**Kick-off: open-bed fiber laser cutting machine**

Our customers are small job shops that cut steel sheet and cannot pay for an enclosed machine. We want to build them an open-bed fiber laser cutter, 40 a year. It stands in a laser-safe room that the customer provides.

**Work**
- Sheets of 1500 x 3000 mm, up to 700 kg, loaded from the front at a height of 700 to 950 mm. Every point of the sheet must be within the nozzle's reach.
- 80 m/min along both sides of the sheet, with 0.7 g of acceleration.
- The nozzle must lift 100 mm clear of the table, over parts that have tipped up.

**Site**
- Floor space 4.7 x 2.8 m with the machine in any working position. The operator's panel and the room for cleaning come on top.
- No more than 3.2 t empty, so that a common forklift can place it.
- 230 V and 3000 W for the machine itself. Laser source, chiller, fan and control cabinet stand apart.

**What it connects to**
- A source of 1 to 3 kW. Its armoured fiber is 10 mm thick, ends in a QBH plug and may never bend tighter than 170 mm.
- The shop's fan, which draws 3000 m³/h. We need at least 0.4 m/s downward at the cut.

**Use**
- Two shifts among sparks, hot slag and metal dust. Guides and drives must survive that.
- Room for 600 kg of slag, emptied without a crane and without taking the table apart.
- Parts that wear must be replaceable by hand.
- Emergency stop to IEC 60204-1.

**Cost**
- €30,000 a machine for parts and labour, without source, chiller, fan and cabinet. We have no budget for large casting tools.

Processes and suppliers are open. Please come back with a layout, the sizing of each axis and a frank list of weak spots.

---

## What the sheet and the floor dictate

A 700 kg sheet is about 20 mm of steel (700 / (1.5 x 3 x 7.85)). It is far heavier than a cutting head, so the head should move and the sheet lie still.

| Layout | Length | Verdict |
|---|---|---|
| Sheet moves under a fixed bridge | over 6 m, twice the sheet | too long, and 700 kg to accelerate |
| Fixed table with an exchange table | about 7.3 m | too long |
| Fixed table, moving gantry | 4.25 m | chosen |

Y runs along the bed, X across it and Z up. The nozzle works over 1520 x 3040 mm, 10 past each side of the sheet and 20 past each end.

## Moving at 80 m/min

| Drive for 3 m | Result |
|---|---|
| Ball screw, 32 mm, lead 32 | needs 2500 rpm; a 3.4 m screw whirls near 500 |
| Linear motor | fast enough, but its magnets collect steel dust and it strains the cost aim |
| Rack and pinion | chosen: the speed doesn't depend on length |

A module 2 helical pinion with 20 teeth advances 133.3 mm a turn. Through a 5:1 reducer, 80 m/min takes 3000 rpm.

**Y.** The rails stand 1916 mm apart, so each side gets its own drive. I estimate 395 kg of moving mass with the rotors' inertia, 57 kg of it in the carriage. With the carriage at one end, that side moves (395 - 57) / 2 + 0.9 x 57 = 220 kg. At 0.7 g this takes 1.5 kN. An 850 W servo gives 5.4 N m x 5 / 0.0212 m, about 1200 N rated after losses, and 3150 N peak.

**X.** About 70 kg with the rotor needs 480 N. A 750 W servo gives 530 N rated and 1590 N peak.

**Reducer.** Its output bearing reaches to 28.5 mm from the middle of the teeth. Peak thrust then tilts it with 3150 x 0.0285 = 90 N m, or under 120 N m with the teeth's radial and axial forces. It is rated for 250 N m.

**Z.** The slide with head and hoses weighs about 10 kg, or 98 N. A 400 W servo on a 16 x 10 ball screw gives 720 N rated. Its 1.3 N m brake holds 1.3 x 2π / 0.01 = 817 N, so the head can't drop when power fails.

**Guides.** One size 25 rail a side carries the gantry, two size 20 rails the carriage and two size 15 rails the slide.

## A beam that carries its own rail seats

A steel tube of 160 x 125 x 8 would weigh 73 kg and need welded seats. A ribbed aluminium extrusion weighs about 53 kg and has the lands for both rails and the rack in its section. With 560 N of carriage at mid-span it sags about 0.06 mm (FL³/48EI, I about 21 x 10⁶ mm⁴). The height sensor follows that.

The beam's flanges rest on an end seat at each side: saddle, pedestal and seat plate. Once the beam is square, it is reamed and pinned there.

## A bed that is milled once

Hollow sections keep the bed light and need no pattern. Two girders of 200 x 300 x 12 stand on eight legs. After welding and stress relief, the rail pads are milled in one plane. A rib on each pad locates the rail on one side and the rack on the other.

The table is a separate welded frame with 52 loose slats at 60 pitch. Worn slats lift out by hand. An inner bearer spans 1590 mm and takes about 1725 N over the sheet's 1500 mm. That is 362 N m on a 60 x 100 x 4 tube, or 11 MPa. The combs that hold the slats are loaded harder: 437 N over 750 mm gives 41 N m on the 37 x 4 mm left under their slots, or 45 MPa.

Five ball transfers on the front deck stand at 822 mm, the ramped stops at 821.5 and the slat tips at 820. A sheet rolls in over the stops and is drawn back against them. Sideways the nozzle has only 10 mm to spare, so the sheet is also pushed against two side stops of the same height. They stand between the slats on the left, 750 mm from the table's middle.

## Smoke and slag

Over the whole field, 3000 m³/h gives only 0.16 m/s. Two walls therefore make three zones, two of 1020 mm and the rear one of 1110, and air cylinders open the gates under the cut: 0.833 / (1.02 x 1.63) = 0.50 m/s, and 0.46 in the rear zone. The duct along each girder then carries about 16 m/s.

Slag slides over sloping chutes into two drawers. Their outer ends roll on the floor and their inner ends in runners, so nobody lifts them. With 400 kg of slag a drawer puts about 120 kg on each wheel, and the castors carry 150 kg.

## Pieces, materials and processes

At 40 a year, laser cutting, folding and sawing need no tools of their own. Milling is kept for faces that locate something.

| Pieces | Material | Process |
|---|---|---|
| Girders, legs, sills, table tubes | S235 | sawn, welded |
| Ducts, chutes, drawers, combs, side stops | S235 | laser cut, folded, welded |
| Slats | S235 | laser cut, oiled |
| Rail pads | S235 | milled on the bed |
| Skins, housings, hood | DC01 | laser cut, folded, powder coated |
| Beam | 6063-T6 | extruded, seats milled |
| Saddles, carriage, Z plates | 6061-T6 | milled |
| Tray arms | S355 | laser cut, cranked |
| Hood window | dyed acrylic | laser cut |

Bought: rails, racks, reducers, servos, ball screw, autofocus head, drag chains, bellows, oil pump, shock absorbers, valves, panel PC and support arm joints.

## Keeping dirt out and the fiber wide

Six bellows cover the Y and X tracks, and a hood covers Z. A timed pump oils the guide blocks, the ball nut and the felt gears that wet the racks.

The fiber sets the size of the chains. All three are ordered with a 190 mm radius, and the bends between them keep the fiber at 190 or more. Cables run under the right duct, through the Y, X and Z chains, and down to the head. Power and control plug in at the rear.

## Stopping

The Y and X drives have no brakes. If torque dropped at once, the gantry would coast. The emergency stop therefore brakes first and cuts torque 0.5 s later (category 1). At 0.7 g the gantry stands after 1.333 / 6.9 = 0.19 s.

Hydraulic absorbers with a stroke of 25 mm end both axes. The loaded Y side brings ½ x 220 x 1.333² = 196 J with its motor off. A motor that still pushes at peak thrust adds 3150 x 0.025 = 79 J, and the 220 J absorber that X has would be overloaded by a quarter. As the mass is estimated, I add a tenth to these 275 J, which makes 303, and give Y absorbers of 310 J. They are M33 instead of M25, so their holders widen above the rail pads. They push with at least 310 / 0.025 = 12,400 N, so each stop block hangs on two M8 screws and a dowel.

## Assembly and service

1. Weld, relieve and mill the bed; fit rails, racks and gates.
2. Lower in the table and fill it with slats.
3. Set the end seats on their blocks, fit the reducers, set the mesh with jack screws, fit the end housings.
4. Lower the beam through the housings' open notches, square it and pin it.
5. Add carriage, Z unit and head, then skins, deck and rear cover.
6. Close the bellows and the gantry's covers, fit the chains with their cables, then the hood and the console, and roll in the drawers.

Caps and side panels come off alone for service.

## Check against the brief

The model still lacks two changes that I ask for below before release: felt gear axles that come out in place, and a means of shifting a heavy sheet on the slats.

| Target | Verdict |
|---|---|
| Whole sheet in reach | met with 1520 x 3040 mm: the sheet must lie within 10 mm of the table's middle, and the side stops put it there once it can be pushed against them |
| 700 kg sheet | met on the table: combs at 45 MPa, bearers at 11 MPa, where S235 yields at 235; rolling it in over the deck is to be tested. Pushing it over the slats against the stops takes about 0.2 x 6900 = 1380 N, too much by hand: the table needs balls that lift it |
| Loading height 700 to 950 mm | met: 820 to 822 mm |
| 80 m/min | to be tested: it takes the motors' top speed of 3000 rpm, with no reserve; a 4:1 reducer, at 2400 rpm, has to be worked out |
| 0.7 g | to be tested: the Y motors' peak thrust gives it up to 40 m/min, but their rated torque falls above that: their torque curve must show 1.5 kN at 80 m/min, or they must be larger |
| 100 mm lift | met: 125 mm over the slats |
| 4.7 x 2.8 m | met: 4.25 x 2.52 m, with the X chain's loop at its far left |
| 3.2 t | estimated at 2.6 t, nearer 2.9 t by adding up pieces; to be weighed |
| 230 V, 3000 W | not shown: the servos' ratings add up to 2850 W and the 24 V line to the terminal board and the PC, fused at 10 A, brings 240 and the focus servo 96, which makes about 3190 W; the draw over a working cycle has to be worked out |
| Fiber at 170 mm or wider | met: 190 mm |
| Source of 1 to 3 kW, QBH plug | the head takes the plug; its maker has to confirm 3 kW |
| 0.4 m/s | 0.50 m/s as an average, 0.46 in the rear zone; to be measured |
| 600 kg of slag | to be tested: the drawers hold 0.24 m³ between their ribs, so the slag must weigh 2.5 t/m³, or the drawers must get deeper |
| Slag out without a crane | met: drawers roll out and are shovelled empty |
| Wear parts by hand | met for slats, nozzle and the head's window; missed for the felt gears, which come out only with the gantry or the carriage lifted: before release they need axles that come out in place. Their way out has to be worked out, as the drive plates cover them from above and those on Y have 17.5 mm below them for a thread of 18; and I ask the buyer whether hand tools will do for that |
| Two shifts in dust | to be tested |
| IEC 60204-1 | stop category 1 planned; to be tested |
| €30,000 | not costed; racks, motor encoders and folded sheet serve it, and a priced parts list has to follow |

Weak spots:
- The closed X bellows have only 0.5 mm to spare: their maker must confirm 90 mm, or they get fewer pleats.
- An end housing comes off only with the beam lifted; a split at its notch is to be worked out.
- At the bottom of its travel the nozzle passes 0.5 mm over clean slats, so slag on the tips can touch it. The sheet's stops stand 1 mm higher than the nozzle does there, so it must not cross them that low: before release the control needs a lower limit for Z that clears both.
- The beam needs its own wide extrusion die for 86 m a year, whose price goes into the costing.
- The drawers need 1.7 m of free floor on the left, which the brief allows for cleaning.

design.py (build123d, millimetres) builds the pieces and their assembly, and ends with product, the parts list, where each made piece names the folder of its shop programs. Its other words: bodies: what moves as one, the first standing still; joins: how the copies of a body hold; joints: a tree, each at 0 in the pose drawn; stops: copies that meet at the end of a range; loops: pins that close a linkage; couples: gears, screws, belts and cables; cables: drawn only; order: each copy with the way it comes from, and how far; show: about six seconds of the product at work; slings: cloth or cord fast to two bodies; carries: the load of its use; yearly: how many are made in a year; spec: the ratings, loads, sizes and flows of such a product; drives: what moves each axis; tools: tool points with their payload; tolerances: datums, sizes and fits that matter, by piece. Part 1 of 6:

FILE: design.py
"""Open-bed fiber laser cutting machine for sheets of 1500 x 3000: a gantry (Y), a carriage (X), a slide (Z) and the focus lens (W)."""

import math
from collections import defaultdict
from contextlib import contextmanager
from functools import cache

from build123d import *
from build123d.topology import SkipClean


UP, DOWN, LEFT, RIGHT, FRONT, REAR = (0, 0, 1), (0, 0, -1), (-1, 0, 0), (1, 0, 0), (0, -1, 0), (0, 1, 0)
LOW, HIGH, CUT = (Align.CENTER, Align.CENTER, Align.MIN), (Align.CENTER, Align.CENTER, Align.MAX), Mode.SUBTRACT
SIDES = (-1, 1)


def both(half, middle=0):
    return (middle - half, middle + half)


def grid(first, second):
    return [(a, b) for a in first for b in second]


def row(count, pitch, middle=0):
    return [middle + (k - (count - 1) / 2) * pitch for k in range(count)]


def ring(d, count=4, start=45, middle=(0, 0)):
    turns = [math.radians(start + k * 360 / count) for k in range(count)]
    return [(middle[0] + d / 2 * math.cos(a), middle[1] + d / 2 * math.sin(a)) for a in turns]


# Screws, by their thread
PITCH = {3: 0.5, 4: 0.7, 5: 0.8, 6: 1, 8: 1.25, 10: 1.5, 16: 1.5, 20: 2.5, 25: 1.5, 33: 1.5}  # M16, M25 and M33 are fine
TAP_DRILL = {3: 2.5, 4: 3.3, 5: 4.2, 6: 5, 8: 6.8, 10: 8.5, 20: 17.5, 25: 23.5, 33: 31.5}
CLEAR = {3: 3.4, 4: 4.5, 5: 5.5, 6: 6.6, 8: 9, 10: 11}
WIDE = {4: 5.2, 5: 6.6, 6: 7.6, 8: 10.5, 10: 13}  # in folded and welded pieces
CLINCH_HOLE, CLINCH_BODY = {3: 4.2, 4: 5.4, 5: 6.4}, {3: (6.3, 1.5), 4: (7.9, 2), 5: (8.7, 2)}  # self-clinching nuts, where sheet is thinner than the screw
SINK = {4: 7.5, 5: 9.5, 6: 11, 8: 14, 10: 17.5}
CAP_HEAD = {3: (5.5, 2.5), 4: (7, 3), 5: (8.5, 4), 6: (10, 5), 8: (13, 6), 10: (16, 8)}  # ISO 4762: head, key
BUTTON_HEAD = {3: (5.7, 2), 4: (7.6, 2.5), 5: (9.5, 3), 6: (10.5, 4), 8: (14, 5)}  # ISO 7380
NUT = {4: (7, 3.2), 5: (8, 4.7), 6: (10, 5.2), 8: (13, 6.8), 16: (24, 8), 20: (30, 18), 22: (27, 6), 25: (30, 8), 33: (41, 8), 40: (50, 9.5)}  # across flats, height
NYLOC_H, WASHER = {4: 5, 5: 6.2, 6: 7, 8: 9.2}, {6: (6.4, 12, 1.6), 8: (8.4, 16, 1.6), 10: (10.5, 20, 2)}  # ISO 10511, ISO 7089
DOWEL_L, DOWEL_HOLE = 24, 7.98  # ISO 2338 8 m6, pressed into a hole from a dowel reamer

Y_RANGE, X_RANGE, Z_RANGE, W_RANGE = (-54, 2992), (-213, 1313), (-125, 5), (-10, 10)
LEAD_IN = 0.5  # chamfer at the mouth of each seat
OVERRUN, Z_OVERRUNS, BUFFER_GAP = 3, (0.5, 5), 0.2  # from the working travel's end to the range's, and from there to the stop
# A target stands this far past the range, so that its rim trips the switch halfway through the overrun
TRIP, *Z_TRIPS = ((NUT[8][0] - overrun) / 2 for overrun in (OVERRUN, *Z_OVERRUNS))
TARGETS = (TRIP, TRIP + 18)  # the second keeps the switch tripped through the absorber's stroke
ABSORBER_M, ABSORBER_L, ABSORBER_STROKE, ABSORBER_BUTTON, ABSORBER_REACH = {"X": 25, "Y": 33}, 143, 25, (20, 15), 119

# Profile rails by size: width, height, waist, screw, hole, counterbore and its depth
RAILS = {25: (23, 22, 16.6, 6, 7, 11, 9), 20: (20, 17.5, 14.6, 5, 6, 9.5, 8.5), 15: (15, 15, 11, 4, 4.5, 7.5, 5.3)}
# Their blocks: height over the seat, gap, width, length, steel length, hole pitch along and across, thread depth
BLOCKS = {25: (40, 5.5, 48, 84, 58, 35, 35, 8), 20: (30, 4.6, 44, 77.5, 50.5, 36, 32, 6), 15: (28, 4.3, 34, 61.4, 39.4, 26, 26, 5)}
RAIL_PITCH = 60
# Their oil ports M4: in the ends, or in the sides of the end caps where two blocks stand close
OIL_PORTS = {25: [(way * BLOCKS[25][3] / 2, 0, 32) for way in SIDES], 20: [(x, BLOCKS[20][2] / 2 - 1, 22) for x in both(32)], 15: [(way * BLOCKS[15][3] / 2, 0, 20.5) for way in SIDES]}
OIL_PORT_DEPTH, OIL_FITTING_L, OIL_PASS, NUT_PORT = 5, 8, 14, (0, -14, 10)
MANIFOLD, MANIFOLD_SCREWS, MANIFOLD_PORTS, MANIFOLD_PORT = (64, 16, 20), grid(both(27), [0]), row(3, 14), (14, 12)

# Covers of the bed
HALF_W, BED_L, DECK_Z = 1100, 4200, 800
DECK_L, REAR_L, CORNER_R, LID_T = 275, 100, 30, 5
SKIN_T, SKIN_LOW, SKIN_TOP, SKIN_LIP, SEAM_Y, SEAM = 2, 165, 738, 39, 2090, 1
SKIN_H, SKIN_MID = SKIN_TOP - SKIN_LOW, (SKIN_TOP + SKIN_LOW) / 2
NOTCH_HALF, NOTCH_H = 900, 25
REAR_Y = BED_L - REAR_L
FRONT_SKIN, REAR_SKIN = (DECK_L + SEAM, SEAM_Y - SEAM), (SEAM_Y + SEAM, REAR_Y - SEAM)
BALL_PITCH, BALL_D, BALL_BODY, BALL_CIRCLE, BALL_TOP = 470, 30, 45, 60, 22
DECK_BALLS, REAR_BALLS = grid(row(5, BALL_PITCH), [58]), grid(both(BALL_PITCH), [48])
BRACKET_YS, BRACKET_HOLE, BRACKET_T = (400, 1180, 1960, 2220, 3040, 3930), -11, 5
HOOK_YS, HOOK_Z = row(8, 500, 2250), 300
LUG, LUG_ZS, DECK_LUG_Y, REAR_LUG_Y = 40, (250, 620), 255, 70

# Welded bed
RAIL_X, RAIL_SEAT, PAD_T, PAD_X = 958, 725, 19.5, (-28, 52)
GIRDER, GIRDER_X, GIRDER_TOP = (200, 300, 12), 980, RAIL_SEAT - PAD_T
INNER_X, OUTER_X = both(GIRDER[0] / 2, GIRDER_X)
LUG_T = HALF_W - SKIN_T - OUTER_X
LEG, LEG_L, LEG_YS = (200, 100, 8), 330, (130, 1680, 3230, 4080)
LEG_Z, GIRDER_L = GIRDER_TOP - GIRDER[1] - LEG_L, LEG_YS[3] + LEG[1] - LEG_YS[0]
BAY, REAR_BAY = LEG_YS[1] - LEG_YS[0] - LEG[1], LEG_YS[3] - LEG_YS[2] - LEG[1]
SILL, CROSS, FRAME_LOW = (100, 100, 6), (100, 200, 8), 200
CROSS_TOP = FRAME_LOW + CROSS[1]
FOOT_PLATE_T, FOOT_Y, FOOT_D, FOOT_H = 20, -60, 150, 45
BULKHEAD_T, FRONT_BULKHEAD_H, FRONT_BULKHEAD_Y = 12, 280, 150
TRACK_MID, Y_RAIL_L, Y_RAIL_HOLES, Y_RACK_L, Y_RACK_HOLES, Y_RACK_X = 2154, 3520, 59, 3400, 27, 1009
PAD_L, PAD_RIB, PAD_JOINT = 3880, 3, RAIL_PITCH / 2
LONG_PAD, SHORT_PAD = (-PAD_L / 2, PAD_JOINT), (PAD_JOINT, PAD_L / 2)  # two lengths a side, each within the mill's travel
GUARD_X, GUARD_T, WELL = 918, 4, (DECK_L + 5, REAR_Y - 5)

DUCT_W, DUCT_H, DUCT_T, DUCT_Z, DUCT_Y = 180, 150, 3, 508, FRONT_BULKHEAD_Y + BULKHEAD_T
DUCT_X, DUCT_TOP = INNER_X - DUCT_W, DUCT_Z + DUCT_H / 2
SPIGOT_D, SPIGOT_T, SPIGOT_L, SPIGOT_X = 168, 4, 130, INNER_X - DUCT_W / 2
ZONE_L, ZONE_MID, WALL_T, END_WALL_YS, END_WALL_LOW = 1020, 1820, 2, (290, 3442), 347
ZONE_YS, ZONE_WALL_YS = row(3, ZONE_L, ZONE_MID), row(2, ZONE_L, ZONE_MID)
PORT_YS, PORT, GATE_L, GATE_H, GATE_T, GATE_STROKE = [y - 130 for y in ZONE_YS], (180, 100), 220, 120, 1.5, 200
GUIDE, GUIDE_T, GUIDE_L, ROD_X, CYLINDER_Y, CYLINDER_L, CYLINDER_LUG_T = 15, 3, 440, -28, 348, 260, 8
AIR_HOLE, AIR_HOLE_D, AIR_GROMMET_D = (DUCT_X + ROD_X, 558), 18, 22
SHIELD, SHIELD_L = [(-75, -38), (-25, 0), (68, 0)], ZONE_L - 6  # from the duct's upper edge
CHUTE_T, CHUTE_HALF, HOPPER_TOP, HOPPER_LOW, SKIRT_LOW = 3, DUCT_X - DUCT_T, 443, 205, 157
RUNNER, RUNNER_L, RUNNER_HALF = (100, 40, 4), 2060, 615
DRAWER, DRAWER_X, DRAWER_YS, DRAWER_Z, DRAWER_PULL = (1800, 1138, 80), -80, (980, 2530), 69, 1680
DRAWER_T, RIB_XS = 3, both(DUCT_X - 1, -DRAWER_X)  # ribs under the hopper's sides and the zones' walls stiffen the pan and close the zones
RIB_YS = [wall - y for wall, y in zip(ZONE_WALL_YS, DRAWER_YS)]
ROLLER_D, ROLLER_M, ROLLER_X, ROLLER_BOSS, HANDLE_T = 40, 16, RIB_XS[1], (35, 35, 20), 4
CASTORS, CASTOR_HOLES = grid(RIB_XS[:1], both(500)), (60, 50)
CASTOR_SCREWS = grid(*(row(2, pitch) for pitch in CASTOR_HOLES))
ROLLER_Z = FRAME_LOW - RUNNER[0] + RUNNER[2] + ROLLER_D / 2 - DRAWER_Z
OUT_STOP_X = DRAWER_X + ROLLER_X - DRAWER_PULL - (ROLLER_D + CAP_HEAD[8][0]) / 2

# Slat table
SLAT_L, SLAT_T, SLAT_H, SLAT_TIPS, TOOTH_PITCH, TOOTH_H = 1600, 3, 85, 820, 40, 28
SLATS, SLAT_PITCH, TABLE_MID = 52, 60, 1880
TABLE_TUBE, TABLE_X, TABLE_TOP = (60, 100, 4), 845, DECK_Z - SKIN_T
TABLE_LOW = TABLE_TOP - TABLE_TUBE[1]
TABLE_END_YS, BEARER_YS, BEARER_L, BEARER_BOLT, SEAT_T = (310, 3450, 4065), (*row(5, 750, TABLE_MID), 4000), 1750, 795, 15
COMB_XS, COMB_L, COMB_T, COMB_H, SLAT_PLAY = row(5, 380), 3080, 4, 72, 0.4
STRIP_X, STRIP_END, STRIP_SCREWS = (812, 886), 3430, row(5, 720, 1855)
APRON_X, APRON_GRIPS, APRON_GRIP = STRIP_X[1] / 2 + SEAM, both(310), (110, 50)
APRON_SCREWS = grid(both(TABLE_X - APRON_X), TABLE_END_YS[1:])
# The stops' edges lie 0.5 under the balls' tops and 1.5 over the slats' tips
SHEET_STOP, SHEET_STOP_RAMP, SHEET_STOP_X, SHEET_EDGE = (200, 25, 23.5), 15, 515, 340
SIDE_STOP, SIDE_STOP_BEVEL, SIDE_STOP_Y, SIDE_EDGE = (50, 10), 3, 17, 750  # beside the screws of the bearers

# Rack drives, from the rack's seat on the pinion's axis, with the rack toward -y
MODULE, TEETH, HELIX, RACK_PITCH, RACK, RACK_HOLE_PITCH, RACK_HOLE_Y = 2, 20, 19.53, 20 / 3, 24, 125, -14
PINION_R, PINION_LOW, PINION_W, PINION_TOP, RETAINER, RATIO = TEETH * RACK_PITCH / math.tau, 1, 25, 35, (28, 8), 5
PLATE_T, PLATE_TOP, BLOCK_SLOT, NOSE_HOLE, NOSE_HOLE_Y = 22, 60, 2, (68, 62), 2
DRIVE_PLATE, DRIVE_SLOTS = (138, 92, 12), grid(both(60), both(28))
REDUCER_Z, REDUCER_D, REDUCER_L, REDUCER_PILOT, REDUCER_SHAFT, REDUCER_SCREWS = PLATE_TOP + DRIVE_PLATE[2], 90, 130, 60, 20, ring(76)
REDUCER_NOSE = 30  # its output bearing reaches through the drive plate and into the plate below, to 28.5 from the middle of the teeth: 120 N m of tilt at peak thrust
JACK, JACK_Y, JACK_SCREWS, JACK_SCREW_L = (44, 12, 15), 59, both(15), 20
OIL_GAP, OIL_FEED, SLOT_L = 55, 80, 13
STOP, STOP_SCREWS, STOP_DOWEL, STOP_SINK, BUFFER_L = (44, 22, 36), (-35, -9), -22, 9, 15
HOLDER, HOLDER_HEAD, HOLDER_SCREWS, HOLDER_GRIP, HOLDER_AXES, HOLDER_HEIGHTS = (85, 35), 44, (-73, -52), 25, {"X": 20, "Y": 32}, {"X": 40, "Y": 54}
SWITCH, SWITCH_SCREWS, TARGET_GAP = (30, 16, 18), both(10), 2
# Servos by their flange: bolt circle, screw, pilot, flange thickness, shaft and its length, body length
SERVOS = {130: (145, 8, 110, 12, 19, 40, 137), 80: (90, 6, 70, 8, 19, 35, 140), 60: (70, 5, 50, 7, 14, 30, 155)}
ENCODER_L = 30

# Gantry ends, from the inner front corner of the right cover, level with the saddle's top
END_X, END_Y, END_Z = 925, 480, RAIL_SEAT + PLATE_TOP
END_W, END_L, END_H, COVER_T, PANEL_T = 175, 410, 385, 2, 1.5
END_IN, CAP_LOW, HOUSING_LOW, PANEL_LOW = END_W - PANEL_T, 20, -35, -43
LOUVRES, LOUVRE_L, LOUVRE_W, LOUVRE_ANGLE, CAP_CORNER = grid([62], row(5, 22, 134)), 115, 9, 41, 106
END_PANEL_SCREWS, CAP_TAB_SCREW = grid(both(188, END_L / 2), (25, 210, 365)), (END_L / 2, 370)
CAP_SCREWS, VENTS, VENT = grid((30, 145), (50, 350)), grid(row(7, 16, 87), (110, 290)), (80, 8, 4)
FOOT_REACH, HOUSING_FEET = 28, {(33, 32): 0, (142, 32): 0, (30, 363): -90}  # their screws, and how each is turned
RAIL_U, PINION_U, PINION_V, Y_BLOCKS = RAIL_X - END_X, Y_RACK_X + PINION_R - END_X, 332, both(158, END_L / 2)
STRIKER_U, STRIKER_VS, SWITCH_U, SWITCH_VS, LEAD_HOLE = 105, both(200, END_L / 2), 127, both(170, END_L / 2), (157, 156)
PEDESTAL, PEDESTAL_U, PEDESTAL_L, SEAT_PLATE = (120, 160), 80, 155, (148, 216, 15)
PEDESTAL_SCREWS, PEDESTAL_SINKS, PEDESTAL_MANIFOLD, Y_OIL_V = grid(row(3, 42), both(58)), (11, 8.5), 100, 250
ARM_SCREWS, ARM_T, CABLE_WINDOW = grid((210, 290), [-PLATE_T / 2]), 5, (355, 275)

# Beam, from the middle of its underside
BEAM_Y, BEAM_Z, BEAM_L, BEAM_HALF, BEAM_H = 636, END_Z + PEDESTAL_L + SEAT_PLATE[2], 2160, 80, 125
BEAM_FLANGE, FLANGE_T, BEAM_WALL, BEAM_RIB, BEAM_ROOF, FLANGE_CUT = (-124, 152), 10, 8, 5, 18, 940
TOP_RAIL, FRONT_RAIL, X_RACK, RAIL_LAND = (-51, 137), (-83, 70), (76, 127), 14
X_RAIL_L, X_RAIL_HOLES, X_RACK_L, X_RACK_HOLES = 1780, 30, 1720, 14
BEAM_BOLTS, BEAM_DOWELS = grid((-10, 36, 60), both(95)), grid([13], both(95))  # from the pedestal's middle
X_STRIKER_Y, X_SWITCH_Y, X_SWITCH_X = -9, 28, 60
TRAY_ARM_XS, TRAY_ARM_W, TRAY_ARM_T, TRAY_ARM_SCREWS = row(4, 580), 80, 6, grid(both(22), [125])

# Carriage, from the middle of the front top edge of its plate
CAR_X, CAR_Y, CAR_Z, CAR_HALF, CAR_L = -550, 503, BEAM_Z + X_RACK[1] + PLATE_TOP, 81, 535
BEAM_V, X_BLOCKS = BEAM_Y - CAR_Y, both(41)
TOP_RAIL_V, FRONT_RAIL_W, X_PINION_V = BEAM_V + TOP_RAIL[0], BEAM_Z + FRONT_RAIL[1] - CAR_Z, BEAM_V + X_RACK[0] + PINION_R
X_STOP = CAR_X + X_RANGE[1] + CAR_HALF + BUFFER_GAP + ABSORBER_REACH
X_TARGETS = [side * (CAR_X + X_RANGE[1] + X_SWITCH_X + past) for side, past in grid(SIDES, TARGETS)]
Y_STOPS = [END_Y + v + travel + side * (BUFFER_GAP + ABSORBER_REACH) for v, travel, side in zip(STRIKER_VS, Y_RANGE, SIDES)]
Y_TARGETS = [END_Y + v + travel + side * past for v, travel, side in zip(SWITCH_VS, Y_RANGE, SIDES) for past in TARGETS]
X_OIL_XS, X_OIL_VS = both(X_BLOCKS[1] - OIL_PORTS[20][1][0]), (BEAM_V + FRONT_RAIL[0] - OIL_PORTS[20][1][2], 140)
FRONT_PLATE_T, FRONT_PLATE_LOW = 20, -162
FRONT_PLATE_SCREWS, Z_BASE_SCREWS = grid(row(3, 50), [FRONT_PLATE_T / 2]), grid(both(17), (-50, -82))
GUSSET, GUSSET_ANGLE, GUSSET_T, GUSSET_FOOT_SCREWS, GUSSET_BACK_SCREWS = (135, 185), 25, 15, (40, 112), (55, 170)
GUSSET_X = CAR_HALF - GUSSET_T / 2
CARRIAGE_WINDOWS, CARRIAGE_WINDOW, X_LEAD_HOLES = [(0, 440)], (120, 130), grid(both(32), [BEAM_V + X_SWITCH_Y])
PINION_GUARD_V, PINION_GUARD_SCREWS = 288, grid(both(25), [18])

# Z unit, in the carriage's frame
Z_BASE_T, Z_BASE_W, CHANNEL_HALF, CHANNEL_FLOOR, Z_BASE_DOWELS = 35, (-152, 188), 28, 15, grid(both(70), [-50])
Z_RAIL_X, Z_RAIL_L, Z_RAIL_HOLES, Z_BLOCKS, Z_MID = 47, 336, 6, (8, 118), sum(Z_BASE_W) / 2
SLIDE_T, SLIDE_HALF, SLIDE_BACK = 15, 66, -Z_BASE_T - BLOCKS[15][0]
SLIDE_FRONT, SLIDE_W = SLIDE_BACK - SLIDE_T, (-112, Z_BASE_W[1] - BUFFER_L - BUFFER_GAP - Z_RANGE[1])
SCREW_V, END_PLATE_T, BEARING_W, SHOULDER = -39, 20, 8, 2
FOOT_BEARING, TOP_BEARING, NUT_BODY, SCREW_LEAD, PILOT_PLAY = (10, 26), (12, 28), 28, 10, 0.04
SCREW_L = Z_BASE_W[1] - Z_BASE_W[0] + SHOULDER
NUT_SEAT, NUT_SEAT_LOW = (52, 46, 47), Z_BASE_W[0] + BUFFER_L + BUFFER_GAP - Z_RANGE[0]
NUT_SEAT_SCREWS, NUT_SCREWS = grid(both(21), (9, 29)), ring(38)
FOOT_SCREWS, TOP_SCREWS, END_DOWELS = grid(both(36), [22]), grid((-62, -36, 36, 62), [22]), grid(both(49), [22])  # from the screw's axis
FOOT_BUFFER, TOP_BUFFER = (20, -8), (42, -29)
MOUNT, MOUNT_H, MOUNT_BORE, MOUNT_FLOOR, SHIM_T = 62, 64, 38, 12, 0.2
COUPLING_LOW, HUB_SCREWS = 14, grid([-10.5], (5, 30))
Z_SWITCH_X, Z_FLAG_X, Z_FLAG_W, Z_LEAD_HOLE = 73, 71, 138, (66.5, 90)
MAST, MAST_W, MAST_SCREWS, MAST_MANIFOLD = (60, 12), (75, 425), grid(both(15), (90, 150)), 140
Z_OIL_W, NUT_OIL_W = sum(Z_BLOCKS) / 2, 66

# Cutting head, from the nozzle's tip
Z_CUT, NOZZLE_CLEAR = Z_RANGE[0] + 2.5, 0.5
NOZZLE_Z, HEAD_H, HEAD_BACK, HEAD_DEPTH, HEAD_PLATE = SLAT_TIPS + NOZZLE_CLEAR - Z_RANGE[0], 367, 54, 150.2, (99, 20)
HEAD_V, HEAD_W, LENS_Z = SLIDE_FRONT - HEAD_BACK, NOZZLE_Z - CAR_Z, 150
HEAD_SCREWS, PREAMP_SCREWS, HEAD_HALF = grid(both(42), (109.8, 149.8, 169.8)), grid((-19.2, 11.8), [173.3]), 35

# Z housing and hood, in the carriage's frame
ROOF_W, ROOF_FRONT, ROOF_HALF, HOOD_LOW, SKIRT_W = 503, -53, CAR_HALF + COVER_T, -192, -42
HOOD_FRONT, HOOD_HALF, HOOD_CHAMFER = -240, 85, (22, 45)
WINDOW, WINDOW_W, GASKET_T, PANE_T = (100, 190), -52, 2, 3
SEAM_VS, SEAM_WS, CHEEK_BACK, PARTITION_V = (-6, 44), (130, 469), 72, 364
GUSSET_PANEL_SCREWS, CHEEK_SCREW, CHEEK_PANEL_SCREW = [(57, 24)], (24, 108), (9, 460)
PARTITION_SCREWS, ROOF_PANEL_SCREWS, ROOF_SCREWS = grid([349], (232, 460)), grid([CAR_L - 12], (20, 460)), grid(both(50), [-PLATE_T / 2])
LATCH_W, LATCH_T, LATCH_SCREWS, CATCH_SCREWS = 201, 1.2, grid((-46, -21), [0]), grid([24.5], both(7))  # from the hood's edge
PEG_D, PEG_L, PEG_V, PEG_WS, PEG_HOOK = 10, 4, -7, (-150, 460), 6
BOARD, BOARD_HOLES, STANDOFF_L, BOARD_W = (90, 60, 1.6), grid(both(40), both(25)), 8, 113
BOARD_PLUGS = {"trunk": (-8, 19), "pump": (22, 19), **{k: (x, -19) for k, x in enumerate(row(4, 17))}}
PUMP_W, PUMP_SCREWS, PUMP_OPENING = 110, grid(both(58), both(70)), (90, 170, 15)

# Bellows: outline, depth of the folds, number of pleats
Y_FOLD, X_FOLD, CLOTH, Y_PLEATS, X_PLEATS = 25, 27, 0.22, 80, 38
Y_BELLOWS_X, Y_BELLOWS_TOP, Y_BELLOWS_LEGS = (921, 1087), 792, (42, 49)
X_BELLOWS_Y, X_BELLOWS_TOP, X_BELLOWS_LEG, BELLOWS_PLAY = (506, 792), 1145, 179, 3
# A pleat closes to 8 cloths and a stiffener, 2.26: the Y bellows to 185 and the X bellows to 90. They end under the deck and in the end housings,
# which leaves them 192 and 90.5 with the absorbers pressed home
Y_BELLOWS_END, X_BELLOWS_END = 210, X_STOP - PANEL_T
BEAM_NOTCH = (X_BELLOWS_Y[0] - BELLOWS_PLAY - BEAM_Y, X_BELLOWS_Y[1] + BELLOWS_PLAY - BEAM_Y)

# Drag chains: pitch, width, height, wall, height of the end bracket's foot, its screws (along, across)
BIG_CHAIN, SMALL_CHAIN = (91, 120, 68, 5, 1, grid((50, 76), both(28))), (57, 75, 45, 4, 5.5, grid((36, 58), both(18)))
CAP_D, PIN_D, CHAIN_RADIUS, BACK_BEND, FIRST_LINK = 30, 16, 190, -3, (-0.5, 8)
LINK_STOP = 2 * math.degrees(math.asin(BIG_CHAIN[0] / 2 / CHAIN_RADIUS))
CHAIN_SPAN, Z_CHAIN_SPAN, TRAY_Z = 409, 400, 984
CHAIN_LIFT = BIG_CHAIN[2] / 2 + BIG_CHAIN[4]
Y_CHAIN_X, Y_CHAIN_ENDS, Y_LINKS = 1195, (1900, 562), 27
X_CHAIN_Y, X_CHAIN_ENDS, X_LINKS = 957, (-180, -727), 17
Z_CHAIN_Y, Z_CHAIN_ENDS, Z_LINKS = 785, (1745, 1590), 16
Y_TRAY, Y_TRAY_Z, TRAY_W, TRAY_T, TRAY_LUGS = (290, 2085), TRAY_Z - CHAIN_SPAN, 170, 3, grid(row(5, 390, 1260), [640])
X_TRAY, X_TRAY_HALF, TRUNK, TRUNK_X = (-1060, 930), 65, (44, 22), (-660, 520)
CABLE_HOOD, CABLE_HOOD_Z, CABLE_SLOT = (2095, 2860), (310, 665), (2650, 352)
CABLE_HOOD_SCREWS = grid(row(3, 340, sum(CABLE_HOOD) / 2), (CABLE_HOOD_Z[0] - 16, CABLE_HOOD_Z[1] + 16))
SHELF_W, SHELF_V = TRAY_Z + CHAIN_SPAN - CAR_Z, X_CHAIN_Y - CAR_Y
Z_BRACKET_V, Z_BRACKET_H, Z_BRACKET_HALF = Z_CHAIN_Y - SMALL_CHAIN[2] / 2 - SMALL_CHAIN[4] - CAR_Y, 135, 50
Z_BRACKET_SCREWS, Z_BRACKET_NUTS = grid(both(30), [-22]), [(x, Z_CHAIN_ENDS[0] - s - CAR_Z - ROOF_W) for s, x in SMALL_CHAIN[5]]

# Behind the rear cover (x, z)
LOOM, LOOM_COLUMNS, LOOM_LEVEL, LOOM_NOTCH = (570, 417), row(8, 11), 6, (124, 34)
EARTH_BAR, EARTH_BAR_SIZE, EARTH_BAR_SCREWS, EARTH_PASS = (480, 640), (120, 12, 10), grid(both(52), [0]), (445, 685)
HATCH_AT, HATCH, HATCH_LAP, HATCH_SCREWS, HATCH_VENTS = (-40, 620), (1200, 220), 25, grid(row(4, 400), both(122)), grid(row(12, 20, 200), both(55))
SOCKETS, SOCKET, SOCKET_DEPTH, SOCKET_SCREWS = ((420, 450), (250, 450)), (112, 36), 35, grid(both(65), both(16))  # size 24B housings
ENTRY_HOLES, ENTRY_SCREWS, GAS_INLETS = row(3, 24), grid(both(62), both(14)), grid(row(3, 60, -200), [440])
ENTRY = (LOOM[0] + LOOM_COLUMNS[-1] - ENTRY_HOLES[-1], LOOM[1] + LOOM_LEVEL)  # the fiber comes in straight
BAY_WALL_X, BAY_PASS_AT = -20, (4140, 495)
TERMINAL_BOARD, GAS_VALVES, GATE_VALVES = (200, 590), (-200, 580), (-520, 580)
TERMINAL_SCREWS, GAS_SCREWS, ISLAND_SCREWS = grid(both(165), both(45)), grid(both(128), both(25)), grid(both(82), both(25))

# Openings that cables pass, each lined with grommet strip: width, height, radius
SKIN_PASS, END_PASS, PARTITION_PASS, ROOF_PASS = (220, 50, 15), (64, 130, 12), (120, 180, 15), (70, 44, 10)
PARTITION_PASS_W, ROOF_PASS_V, GLAND_AT, GLAND_HOLE = SHELF_W + 100, Z_CHAIN_Y - CAR_Y + 3, (80, 260), 40.2

# Earth screws M4, each on a masked spot, in the coordinates of its piece
TABLE_EARTH, LID_EARTH = (450, -TABLE_TUBE[0] / 2, 10), (-440, REAR_L - LID_T, -82)
PEDESTAL_EARTH, PARTITION_EARTH, MAST_EARTH = (PEDESTAL[0] / 2, 20, 130), (-60, -COVER_T, 205), (22, -MAST[1], 260)

# Console and its arm
WALL_JOINT, WALL_PLATE, WALL_SCREWS = (1170, 180, 405), (130, 150, 15), grid(both(52), both(55))
ARM_L, ARM_ANGLE, ARM_RANGE, POST, NECK, ELBOW, TUBE_SCREW = 270, -61, (0, 60), (70, 70, 4), 55, 45, 30
CONSOLE_Z, CONSOLE_ANGLE, CONSOLE_RANGE, COUPLING_H, COUPLING_SCREWS = 1125, -84, (0, 90), 40, ring(76)
POST_L = CONSOLE_Z - COUPLING_H - WALL_JOINT[2] - ELBOW
CONSOLE, SCREEN, SCREEN_Z, BEZEL_H, BEZEL_T = (560, 110, 445), (500, 283), 277, 336, 10
PC_SCREWS, BACK_SCREWS = grid(both(230), both(152, SCREEN_Z)), grid(both(265), row(3, 190, CONSOLE[2] / 2))
BUTTONS, BUTTON_HOLE = grid((-225, -75, 0, 75, 150, 225), [48]), 22.3  # IEC 60947-5-1 holes
HANGER_XS, HANGER_Y, HANGER_D, HANGER_R, HANGER_DROP, HANGER_L = both(210), -30, 16, 32, 50, 325
KEY_TRAY, KEY_TRAY_AT, TRAY_SLOPE = (700, 220, 16), (35, -240), 8  # its corner stays more than a finger's 25 from the Y chain
GLASS, CARD_HOLES = (SCREEN[0] - 3, SCREEN[1] - 3), grid(both(100), both(48))
CONSOLE_BASE = (470, 96, 10)
HANGER_TOP = COVER_T + CONSOLE_BASE[2]
REMOTE_AT, REMOTE_ANGLE = (150, 105), -5

# Bought parts
TARGET_HEAD, SHAFT_NECK, RACK_SINK, BACKLASH, PINION_HUB, KEY_TOP, SWITCH_SINK = 5.3, 25, 7, 0.2, 37, 12.5, 7
PLUG_L, LINK_LID, CHAIN_FLOOR, MOUNTING_T, FITTING_L, PC_DEPTH, STOP_PIN_R, CABLE_BORE = 115, 2.5, 4, 4, 35, 60, 30, 36
BOARD_SOCKETS, PLUG_HOOD = row(5, 58), (42, 14, 42)
SHAFT_END, ROD_END, TERMINAL_END = PINION_LOW + 0.5 - REDUCER_Z, GATE_L / 2 - CYLINDER_Y - 10, (14, 0, 2.1)
HEAD_PORTS = {"gas": (-44, 1, 104), "water in": (-43, -24, 142), "water out": (43, 24, 142), "focus": (10, -60, 338)}


# ---------------------------------------------------------------- features


def at_x(x, points):
    return [(x, y, z) for y, z in points]


def at_y(y, points):
    return [(x, y, z) for x, z in points]


def at_z(z, points):
    return [(x, y, z) for x, y in points]


def shifted(points, by):
    return [(a + by[0], b + by[1]) for a, b in points]


def swapped(points):
    return [(b, a) for a, b in points]


def facing(point, way):
    return Plane(origin=point, x_dir=REAR if way[0] else RIGHT, z_dir=way).location


def block(x, y, z, mode=Mode.ADD):
    """A box between two limits on each axis."""
    with Locations(tuple(sum(v) / 2 for v in (x, y, z))):
        Box(*(abs(v[1] - v[0]) for v in (x, y, z)), mode=mode)


def disc(d, low, high, mode=Mode.ADD):
    """A cylinder on the z axis."""
    with Locations((0, 0, low)):
        Cylinder(d / 2, high - low, align=LOW, mode=mode)


def rim(d, z):
    """Tells the round edge of that diameter at that height."""
    return lambda edge: edge.geom_type == GeomType.CIRCLE and abs(2 * edge.radius - d) + abs(edge.arc_center.Z - z) < 0.01


def bosses(points, way, d, height):
    with Locations(*[facing(p, way) for p in points]):
        Cylinder(d / 2, height, align=LOW)


def holes(points, way, d, depth):
    """Holes into a face that looks along way."""
    with Locations(*[facing(p, way) for p in points]):
        Cylinder(d / 2, depth, align=HIGH, mode=CUT)


def tapped(points, way, m, depth):
    """Blind threads, drilled three pitches deeper."""
    r, drilled = TAP_DRILL[m] / 2, depth + 3 * PITCH[m]
    with BuildPart() as tool:
        revolve(outline(Plane.XZ, [(0, 0), (m / 2, 0), (m / 2, -depth), (r, -depth), (r, -drilled), (0, -drilled - 0.6 * r)]), Axis.Z)
    with Locations(*[facing(p, way) for p in points]):
        add(tool.part, mode=CUT)


def dowel_holes(points, way):
    """Blind, for half a dowel's length and 2 more."""
    r, depth = DOWEL_HOLE / 2, DOWEL_L / 2 + 2
    with BuildPart() as tool:
        revolve(outline(Plane.XZ, [(0, 0), (r, 0), (r, -depth), (0, -depth - 0.6 * r)]), Axis.Z)
    with Locations(*[facing(p, way) for p in points]):
        add(tool.part, mode=CUT)


def counterbored(points, way, m, sink, through):
    holes(points, way, CLEAR[m], through)
    holes(points, way, SINK[m], sink)


def outline(plane, points, radii=()):
    """A polygon, with a radius at each corner that has one."""
    area = sum(a[0] * b[1] - b[0] * a[1] for a, b in zip(points, [*points[1:], points[0]]))
    with BuildSketch(plane) as sketch:
        Polygon(*(points if area > 0 else points[::-1]), align=None)
        for point, radius in zip(points, radii):
            if radius:
                fillet(sketch.vertices().sort_by_distance((*point, 0))[0], radius)
    return sketch.sketch


def rounded(plane, middles, width, height, radius, angle=0):
    with BuildSketch(plane) as sketch:
        with Locations(*middles):
            if 2 * radius < height:
                RectangleRounded(width, height, radius, rotation=angle)
            else:
                SlotOverall(width, height, rotation=angle)
    return sketch.sketch


def folded(plane, points, t, radius=None):
    """The section of a folded sheet: one face follows the points, the metal lies to their left; the inside radius is t unless given."""
    radius, line = radius or t, [Vector(*p) for p in points]
    ways = [(b - a).normalized() for a, b in zip(line, line[1:])]
    pairs = list(zip([ways[0], *ways], [*ways, ways[-1]]))
    back = [p + Vector(UP).cross(a + b) * (t / (1 + a.dot(b))) for p, (a, b) in zip(line, pairs)]
    lefts = [a.cross(b).Z > 0 for a, b in pairs[1:-1]]
    near, far = ([0, *(radius + t * (left == outer) for left in lefts), 0] for outer in (True, False))
    return outline(plane, [*points, *((p.X, p.Y) for p in back[::-1])], near + far[::-1])


def tube_section(plane, size):
    width, height, wall = size
    with BuildSketch(plane) as sketch:
        RectangleRounded(width, height, 2 * wall)
        RectangleRounded(width - 2 * wall, height - 2 * wall, wall, mode=CUT)
    return sketch.sketch


def hexagon(z, flats):
    with BuildSketch(plan(z)) as sketch:
        RegularPolygon(flats / 2, 6, major_radius=False)
    return sketch.sketch


def plan(z=0):
    return Plane.XY.offset(z)


def across(y=0):
    return Plane.XZ.offset(-y)


def along(x=0):
    return Plane.YZ.offset(x)


def other_hand(part):
    with BuildPart() as mirrored:
        mirror(part, about=Plane.YZ)
    return mirrored.part


def sawn_tube(size, length):
    with BuildPart() as tube:
        extrude(tube_section(plan(), size), length)
    return tube.part


def block_holes(size, middles):
    """The screws of guide blocks whose rail runs along the first coordinate."""
    return [p for a, b in middles for p in grid(both(BLOCKS[size][5] / 2, a), both(BLOCKS[size][6] / 2, b))]


# ---------------------------------------------------------------- welded bed


GIRDER_TARGETS = at_z(GIRDER[1] / 2, [(END_X + SWITCH_U - GIRDER_X, y - LEG_YS[0]) for y in Y_TARGETS])
PAD_SHOULDERS = (RAILS[25][0] / 2, Y_RACK_X + MODULE - RACK - RAIL_X)


@cache
def make_right_girder():
    with BuildPart() as girder:
        extrude(tube_section(across(), GIRDER), GIRDER_L, dir=REAR)
        stops = [y - side * s - LEG_YS[0] for y, side in zip(Y_STOPS, SIDES) for s in HOLDER_SCREWS]
        holes(at_z(GIRDER[1] / 2, grid([END_X + STRIKER_U - GIRDER_X], stops)), UP, 10, GIRDER[2])
        holes(GIRDER_TARGETS, UP, 8, GIRDER[2])
    return girder.part


def make_left_girder():
    return other_hand(make_right_girder())


def make_leg():
    return sawn_tube(LEG, LEG_L)


def make_long_sill():
    return sawn_tube(SILL, BAY)


def make_short_sill():
    return sawn_tube(SILL, REAR_BAY)


def make_cross_member():
    return sawn_tube(CROSS, 2 * INNER_X)


def make_foot_plate():
    half = LEG[0] / 2 + 10
    with BuildPart() as plate:
        extrude(outline(plan(), [(-half, LEG[1] + 10), (-half, -55), (-60, -105), (60, -105), (half, -55), (half, LEG[1] + 10)], [5] * 6), -FOOT_PLATE_T)
        holes([(0, FOOT_Y, 0)], UP, 20, FOOT_PLATE_T)
        holes([(0, LEG[1] / 2, 0)], UP, 24, FOOT_PLATE_T)  # vents the leg
    return plate.part


def make_front_bulkhead():
    with BuildPart() as plate:
        block(both(INNER_X), (0, BULKHEAD_T), (0, FRONT_BULKHEAD_H))
    return plate.part


def make_rear_bulkhead():
    """Reaches up to the rear lid's flange, and so shuts the bay of the terminals and valves."""
    ducts = grid(both(SPIGOT_X), [DUCT_Z - CROSS_TOP])
    with BuildPart() as plate:
        block(both(INNER_X), (0, BULKHEAD_T), (0, GIRDER_TOP - CROSS_TOP))
        with BuildSketch(across()):
            with Locations(*ducts):
                Circle(SPIGOT_D / 2 - SPIGOT_T)
            with Locations((0, DUCT_Z - CROSS_TOP)):
                Rectangle(2 * INNER_X, DUCT_H - 2 * DUCT_T, mode=Mode.INTERSECT)
        extrude(amount=BULKHEAD_T, dir=REAR, mode=CUT)
        holes(at_y(0, grid(both(AIR_HOLE[0]), [AIR_HOLE[1] - CROSS_TOP])), FRONT, AIR_HOLE_D, BULKHEAD_T)
        holes([(EARTH_PASS[0], 0, EARTH_PASS[1] - CROSS_TOP)], FRONT, 10, BULKHEAD_T)
        extrude(rounded(across(), [(LOOM[0], 0)], LOOM_NOTCH[0], 2 * LOOM_NOTCH[1], 8), BULKHEAD_T, dir=REAR, mode=CUT)
        screws = shifted(TERMINAL_SCREWS, TERMINAL_BOARD) + shifted(GAS_SCREWS, GAS_VALVES) + shifted(ISLAND_SCREWS, GATE_VALVES)
        holes(at_y(0, shifted(screws + shifted(EARTH_BAR_SCREWS, EARTH_BAR), (0, -CROSS_TOP))), FRONT, 5, BULKHEAD_T)
    return plate.part


def rail_pad(span):
    """Milled on the welded bed, in one plane with the others; the rail lies against one side of the rib, and the rack against the other."""
    screws = grid([0], row(Y_RAIL_HOLES, RAIL_PITCH)) + grid([Y_RACK_X + RACK_HOLE_Y - RAIL_X], row(Y_RACK_HOLES, RACK_HOLE_PITCH))
    with BuildPart() as pad:
        block(PAD_X, span, (-PAD_T, 0))
        block(PAD_SHOULDERS, span, (0, PAD_RIB))
        holes([(x, y, 0) for x, y in screws if span[0] < y < span[1]], UP, 6, PAD_T)
    return pad.part


def make_rail_pad():
    return rail_pad(LONG_PAD)


def make_short_rail_pad():
    return rail_pad(SHORT_PAD)


def make_track_guard():
    with BuildPart() as guard:
        extrude(folded(across(), [(0, 0), (0, DECK_Z - GIRDER_TOP), (STRIP_X[1] + 2 - GUARD_X, DECK_Z - GIRDER_TOP)], GUARD_T), (WELL[1] - WELL[0]) / 2, both=True)
    return guard.part


def make_skin_bracket():
    with BuildPart() as bracket:
        extrude(folded(across(), [(BRACKET_T, -85), (BRACKET_T, 0), (-21, 0)], BRACKET_T), 30, both=True)
        holes([(BRACKET_HOLE, 0, 0)], UP, 5, BRACKET_T)
    return bracket.part


def make_cable_hook():
    """Carries the console's cables behind the right skin."""
    t = PANEL_T
    with BuildPart() as hook:
        extrude(folded(across(), [(t, -35), (t, -t), (LUG_T - t, -t), (LUG_T - t, 26)], t), 15, both=True)
    return hook.part


def make_cover_lug():
    with BuildPart() as lug:
        Box(LUG, LUG, LUG_T, align=LOW)
        Hole(8 / 2)
    return lug.part


def make_console_pad():
    with BuildPart() as pad:
        Box(*WALL_PLATE[:2], LUG_T, align=LOW)
        holes(at_z(LUG_T, WALL_SCREWS), UP, 8, LUG_T)
    return pad.part


def make_fume_duct():
    """Two walls of the duct; a welded plate is the third, and the girder the fourth."""
    half = DUCT_H / 2
    with BuildPart() as duct:
        extrude(folded(across(), [(0, half), (-DUCT_W, half), (-DUCT_W, -half)], DUCT_T), REAR_Y - DUCT_Y, dir=REAR)
        extrude(rounded(along(-DUCT_W), [(y - DUCT_Y, 0) for y in PORT_YS], *PORT, 10), DUCT_T, mode=CUT)
    return duct.part


def make_duct_plate():
    with BuildPart() as plate:
        block((DUCT_T - DUCT_W, 0), (0, REAR_Y - DUCT_Y), (-DUCT_H / 2, DUCT_T - DUCT_H / 2))
    return plate.part


def make_duct_spigot():
    with BuildPart() as spigot:
        disc(SPIGOT_D, 0, SPIGOT_L)
        Hole(SPIGOT_D / 2 - SPIGOT_T)
    return spigot.part


def make_gate_guide():
    with BuildPart() as guide:
        extrude(outline(across(), [(0, 0), (GUIDE, 0), (GUIDE, GUIDE_T), (GUIDE_T, GUIDE_T), (GUIDE_T, GUIDE), (0, GUIDE)]), GUIDE_L / 2, both=True)
    return guide.part


def make_cylinder_lug():
    nose = 16.2  # for the M16 x 1.5 nose of an ISO 6432 cylinder
    with BuildPart() as lug:
        extrude(outline(across(), [(ROD_X - 24, 24), (ROD_X - 24, -24), (0, -24), (0, 24)], [12, 12]), CYLINDER_LUG_T, dir=FRONT)
        extrude(rounded(across(), [(ROD_X - 24, 0)], 48 + nose, nose, nose / 2), CYLINDER_LUG_T, dir=FRONT, mode=CUT)
    return lug.part


def make_duct_gate():
    play = 0.5
    half, lip = GATE_H / 2 - play, GUIDE_T + play - GUIDE
    with BuildPart() as gate:
        extrude(folded(across(-GATE_L / 2), [(lip, -half), (-play, -half), (-play, half), (lip, half)], GATE_T), GATE_L - 5, dir=REAR)
        extrude(folded(plan(), [(-play, 0), (-play, GATE_L / 2), (ROD_X - 14, GATE_L / 2)], GATE_T), 37, both=True)
        holes([(ROD_X, GATE_L / 2, 0)], REAR, WIDE[6], GATE_T)
    return gate.part


def make_spark_shield():
    """A roof that keeps the spent beam and the slag off the gates, their cylinders and their tubes."""
    with BuildPart() as shield:
        extrude(folded(across(), SHIELD, CHUTE_T), SHIELD_L / 2, both=True)
    return shield.part


def make_hopper_side():
    """Walls the slag off from the loom for the table's whole length, and reaches down to the drawers' rims."""
    thick = both(DUCT_T / 2)
    with BuildPart() as side:
        block(thick, (END_WALL_YS[0] - WALL_T / 2, END_WALL_YS[1] + WALL_T / 2), (HOPPER_LOW, HOPPER_TOP))
        for y in DRAWER_YS:
            block(thick, both(DRAWER[1] / 2, y), (SKIRT_LOW, HOPPER_LOW))
        extrude(rounded(along(), [(y + CROSS[0] / 2, FRAME_LOW) for y in LEG_YS[1:3]], CROSS[0] + 4, 2 * CROSS[1], 12), DUCT_T, both=True, mode=CUT)
    return side.part


def cross_wall(low, *top):
    """Stands between the hopper's sides, the ducts and the girders; top: its corners above the table's underside."""
    right = [(CHUTE_HALF, low), (CHUTE_HALF, HOPPER_TOP + 1), (DUCT_X - 1, HOPPER_TOP + 1), (DUCT_X - 1, DUCT_TOP), (INNER_X - 1, DUCT_TOP), (INNER_X - 1, TABLE_LOW - 2), *top]
    with BuildPart() as wall:
        extrude(outline(across(), right + [(-x, z) for x, z in right[::-1]]), WALL_T / 2, both=True)
        holes(at_y(WALL_T / 2, grid(both(AIR_HOLE[0]), AIR_HOLE[1:])), REAR, AIR_GROMMET_D, WALL_T)
    return wall.part


def make_end_wall():
    return cross_wall(END_WALL_LOW)


def make_zone_wall():
    """Ends 3 under a slat, which carries it on up to the sheet."""
    half, top = TABLE_X - TABLE_TUBE[0] / 2 - 3, SLAT_TIPS - SLAT_H - 3
    with BuildPart() as wall:
        add(cross_wall(SKIRT_LOW, (half, TABLE_LOW - 2), (half, top)))
        for x in COMB_XS:
            block(both(COMB_T / 2 + 5, x), both(WALL_T), (TABLE_LOW - 2, top), CUT)
    return wall.part


def chute(points):
    """A roof over a cross member that sheds slag into the drawers."""
    with BuildPart() as roof:
        extrude(folded(along(), points, CHUTE_T), CHUTE_HALF, both=True)
    return roof.part


CHUTE_LIPS = (DRAWER_YS[0] + DRAWER[1] / 2 - 5 - LEG_YS[1], DRAWER_YS[0] - DRAWER[1] / 2 + 5 - LEG_YS[0])
CHUTE_FRONT = [*grid(CHUTE_LIPS[:1], (SKIRT_LOW - CROSS_TOP, HOPPER_LOW - CROSS_TOP)), (-5, 0)]
CHUTE_BACK = [(105, 0), *grid(CHUTE_LIPS[1:], (HOPPER_LOW - CROSS_TOP, SKIRT_LOW - CROSS_TOP))]


def make_front_chute():
    return chute([(55, 0), *CHUTE_BACK])


def make_middle_chute():
    return chute([*CHUTE_FRONT, *CHUTE_BACK])


def make_rear_chute():
    return chute([*CHUTE_FRONT, (END_WALL_YS[1] - WALL_T - LEG_YS[2], 140)])


def make_drawer_runner():
    height, width, wall = RUNNER
    with BuildPart() as runner:
        block(both(RUNNER_L / 2), both(height / 2), (0, width))
        block(both(RUNNER_L / 2), both(height / 2 - wall), (wall, width), CUT)
        holes(at_z(0, grid([OUT_STOP_X], both((height - ROLLER_D) / 2 - wall))), DOWN, CLEAR[8], wall)  # the lower one takes the stop screw
    return runner.part


def make_runner_stop():
    with BuildPart() as stop:
        block((0, 10), both(10), (0, 30))
    return stop.part


def make_slag_drawer():
    """Full, it holds 400 kg of slag: 120 kg on each castor and roller."""
    x, y, h, t = DRAWER[0] / 2, DRAWER[1] / 2, DRAWER[2], DRAWER_T
    with BuildPart() as drawer:
        extrude(folded(across(), [(-x, h), (-x, 0), (x, 0), (x, h)], t), y - 2 * t - 1, both=True)
        extrude(folded(along(), [(-y, h), (-y, 0), (y, 0), (y, h)], t), x - 2 * t - 1, both=True)
        holes([(ROLLER_X, y, ROLLER_Z)], REAR, ROLLER_M + 1, 2 * y)
        holes(at_z(0, [p for at in CASTORS for p in shifted(CASTOR_SCREWS, at)]), DOWN, CLEAR[6], t)
    return drawer.part


def make_drawer_cross_rib():
    """Stands over the castors, and between the rollers' bosses."""
    y, h, t = DRAWER[1] / 2 - DRAWER_T, DRAWER[2], DRAWER_T
    boss = (y - ROLLER_BOSS[2], ROLLER_Z - ROLLER_BOSS[1] / 2)
    right = [(y - 2 * t, t), (y, 3 * t), (y, boss[1]), boss, (boss[0], h)]
    with BuildPart() as rib:
        extrude(outline(along(), right + [(-a, b) for a, b in right[::-1]]), t / 2, both=True)
    return rib.part


def make_drawer_long_rib():
    t = DRAWER_T
    with BuildPart() as rib:
        block((RIB_XS[0] + t / 2, RIB_XS[1] - t / 2), both(t / 2), (t, DRAWER[2]))
    return rib.part


def make_roller_boss():
    with BuildPart() as boss:
        Box(*ROLLER_BOSS, align=LOW)
        Hole(ROLLER_M / 2)
    return boss.part


def make_drawer_handle():
    with BuildPart() as handle:
        extrude(folded(plan(), [(0, -270), (0, -220), (-136, -84), (-136, 84), (0, 220), (0, 270)], HANDLE_T), -30)
    return handle.part


# ---------------------------------------------------------------- slat table


def make_table_seat():
    with BuildPart() as seat:
        block((-25, INNER_X - BEARER_BOLT), both(35), (-SEAT_T, 0))
        Hole(10 / 2)
    return seat.part


def make_table_bearer():
    half = TABLE_TUBE[1] / 2
    with BuildPart() as bearer:
        extrude(tube_section(along(), TABLE_TUBE), BEARER_L / 2, both=True)
        holes(at_z(half, grid(both(BEARER_BOLT), [0])), UP, 22, TABLE_TUBE[2])  # for the screw and its key
        holes(at_z(-half, grid(both(BEARER_BOLT), [0])), DOWN, WIDE[10], TABLE_TUBE[2])
        holes([TABLE_EARTH], FRONT, 4, TABLE_TUBE[2])
    return bearer.part


def make_table_side():
    with BuildPart() as side:
        extrude(tube_section(across(), TABLE_TUBE), WELL[1] - WELL[0], dir=REAR)
        holes([(0, y - WELL[0], TABLE_TUBE[1] / 2) for y in (*STRIP_SCREWS, *TABLE_END_YS[1:])], UP, 4, TABLE_TUBE[2])
    return side.part


def make_table_end():
    with BuildPart() as end:
        extrude(tube_section(along(), TABLE_TUBE), TABLE_X - TABLE_TUBE[0] / 2, both=True)
        holes(at_z(TABLE_TUBE[1] / 2, grid(both(2 * APRON_X - TABLE_X), [0])), UP, 4, TABLE_TUBE[2])
    return end.part

def make_slat_comb():
    """Its slots stay bare, so that the slats earth the sheet for the height sensor."""
    depth = TABLE_LOW + COMB_H - SLAT_TIPS + SLAT_H
    with BuildPart() as comb:
        with BuildSketch(along()):
            Rectangle(COMB_L, COMB_H, align=(Align.CENTER, Align.MIN))
            with Locations(*grid(row(SLATS, SLAT_PITCH), [COMB_H])):
                Rectangle(SLAT_T + SLAT_PLAY, 2 * depth, mode=CUT)
        extrude(amount=COMB_T / 2, both=True)
    return comb.part


def make_slat():
    tips = row(SLAT_L // TOOTH_PITCH, TOOTH_PITCH)
    teeth = [p for x in tips for p in ((x - TOOTH_PITCH / 2, SLAT_H - TOOTH_H), (x - 1, SLAT_H), (x + 1, SLAT_H))]
    with BuildPart() as slat:
        extrude(outline(across(), [*teeth, (SLAT_L / 2, SLAT_H - TOOTH_H), (SLAT_L / 2, 0), (-SLAT_L / 2, 0)]), SLAT_T / 2, both=True)
    return slat.part


def make_edge_strip():
    (a, b), half = (x - TABLE_X for x in STRIP_X), (STRIP_END - WELL[0]) / 2
    with BuildPart() as strip:
        extrude(folded(across(), [(b, 0), (a, 0), (a, -22)], SKIN_T), half, both=True)
        extrude(rounded(plan(1), grid([a - 2], both(half)), 20, 2 * TABLE_TUBE[0] + 10, 3), -26, mode=CUT)  # clear of the table's ends
        holes([(0, y - STRIP_SCREWS[2], 0) for y in STRIP_SCREWS], UP, WIDE[4], SKIN_T)
    return strip.part


def make_table_apron():
    """One of two plates that meet in a seam; it lifts out by the grips in its rear edge."""
    half, start = APRON_X - 2 * SEAM, STRIP_END + SEAM
    flanges = (TABLE_END_YS[1] + TABLE_TUBE[0] / 2 + 5, TABLE_END_YS[2] - TABLE_TUBE[0] / 2 - 5)
    with BuildPart() as apron:
        extrude(folded(across(flanges[0]), [(half, -20), (half, 0), (-half, 0), (-half, -20)], SKIN_T), flanges[1] - flanges[0], dir=REAR)
        block(both(half - 2 * SKIN_T - 1), (start, WELL[1]), (-SKIN_T, 0))
        extrude(rounded(plan(), grid(APRON_GRIPS, WELL[1:]), APRON_GRIP[0], 2 * APRON_GRIP[1], 15), -SKIN_T, mode=CUT)
        holes(at_z(0, APRON_SCREWS), UP, WIDE[4], SKIN_T)
    return apron.part


def make_side_stop():
    """Stands on a bearer outside the last comb, and reaches over it to the sheet's edge; bevelled, so that a sheet that comes in too far over climbs it."""
    (length, t), comb, height = SIDE_STOP, COMB_XS[-1] + COMB_T / 2 - SIDE_EDGE, TABLE_TUBE[1] + SHEET_STOP[2]
    with BuildPart() as stop:
        extrude(outline(across(), [(comb, 0), (length, 0), (length, height), (0, height), (0, COMB_H + 1), (comb, COMB_H + 1)]), t / 2, both=True)
        chamfer(stop.edges().filter_by(Axis.X).group_by(Axis.Z)[-1], SIDE_STOP_BEVEL)
    return stop.part


def make_sheet_stop():
    """Its top is a ramp that leads a drooping sheet up onto the slats."""
    length, width, height = SHEET_STOP
    with BuildPart() as stop:
        extrude(outline(along(), [(-width, 0), (0, 0), (0, height), (-width, height - width * math.tan(math.radians(SHEET_STOP_RAMP)))]), length / 2, both=True)
    return stop.part


# ---------------------------------------------------------------- covers of the bed


def side_skin(span, side):
    """The left skins hang upside down."""
    half = SKIN_H / 2
    with BuildPart() as skin:
        extrude(folded(across(), [(-SKIN_LIP, -half), (0, -half), (0, half), (-SKIN_LIP, half)], SKIN_T), span[1] - span[0], dir=REAR)
        holes([(OUTER_X + BRACKET_HOLE - HALF_W, y - span[0], half) for y in BRACKET_YS if span[0] < y < span[1]], UP, WIDE[5], SKIN_H)
        notches = [(OUTER_X + 3 - HALF_W - LEG[0] / 2, y + LEG[1] / 2 - span[0]) for y in LEG_YS]
        extrude(rounded(plan(-side * half), notches, LEG[0], LEG[1] + 10, 5), side * SKIN_T, mode=CUT)
        if span is FRONT_SKIN:  # its lip runs on under the deck, and carries the bellows there
            block((-SKIN_LIP, -7), (Y_BELLOWS_END + 2 - span[0], 0), (side * half, side * (half - SKIN_T)))
    return skin.part


def make_left_front_skin():
    return side_skin(FRONT_SKIN, -1)


def make_left_rear_skin():
    return side_skin(REAR_SKIN, -1)


def make_right_front_skin():
    with BuildPart() as skin:
        add(side_skin(FRONT_SKIN, 1))
        holes(at_x(0, shifted(TRAY_LUGS, (-FRONT_SKIN[0], -SKIN_MID))), RIGHT, WIDE[10], SKIN_T)
    return skin.part


def make_right_rear_skin():
    origin = (-REAR_SKIN[0], -SKIN_MID)
    with BuildPart() as skin:
        add(side_skin(REAR_SKIN, 1))
        extrude(rounded(along(), shifted([CABLE_SLOT], origin), *SKIN_PASS), -SKIN_T, mode=CUT)
        holes(at_x(0, shifted(CABLE_HOOD_SCREWS, origin)), RIGHT, CLINCH_HOLE[5], SKIN_T)
    return skin.part


def end_cover(depth, lug_y):
    with BuildPart() as cover:
        extrude(folded(plan(), [(-HALF_W, depth), (-HALF_W, 0), (HALF_W, 0), (HALF_W, depth)], SKIN_T, CORNER_R - SKIN_T), DECK_Z - SKIN_LOW)
        extrude(outline(across(), [(-NOTCH_HALF, 0), (NOTCH_HALF, 0), (NOTCH_HALF - NOTCH_H, NOTCH_H), (NOTCH_H - NOTCH_HALF, NOTCH_H)]), SKIN_T, dir=REAR, mode=CUT)
        holes([(HALF_W, lug_y, z - SKIN_LOW) for z in LUG_ZS], RIGHT, WIDE[8], 2 * HALF_W)
    return cover.part


def make_deck_cover():
    with BuildPart() as cover:
        add(end_cover(DECK_L, DECK_LUG_Y))
        holes([(HALF_W, GLAND_AT[0], GLAND_AT[1] - SKIN_LOW)], RIGHT, GLAND_HOLE, SKIN_T)
        holes(at_x(HALF_W, shifted(WALL_SCREWS, (WALL_JOINT[1], WALL_JOINT[2] - SKIN_LOW))), RIGHT, WIDE[10], SKIN_T)
    return cover.part


REAR_NUTS = [p for at in SOCKETS for p in shifted(SOCKET_SCREWS, at)] + shifted(ENTRY_SCREWS, ENTRY) + shifted(HATCH_SCREWS, HATCH_AT)
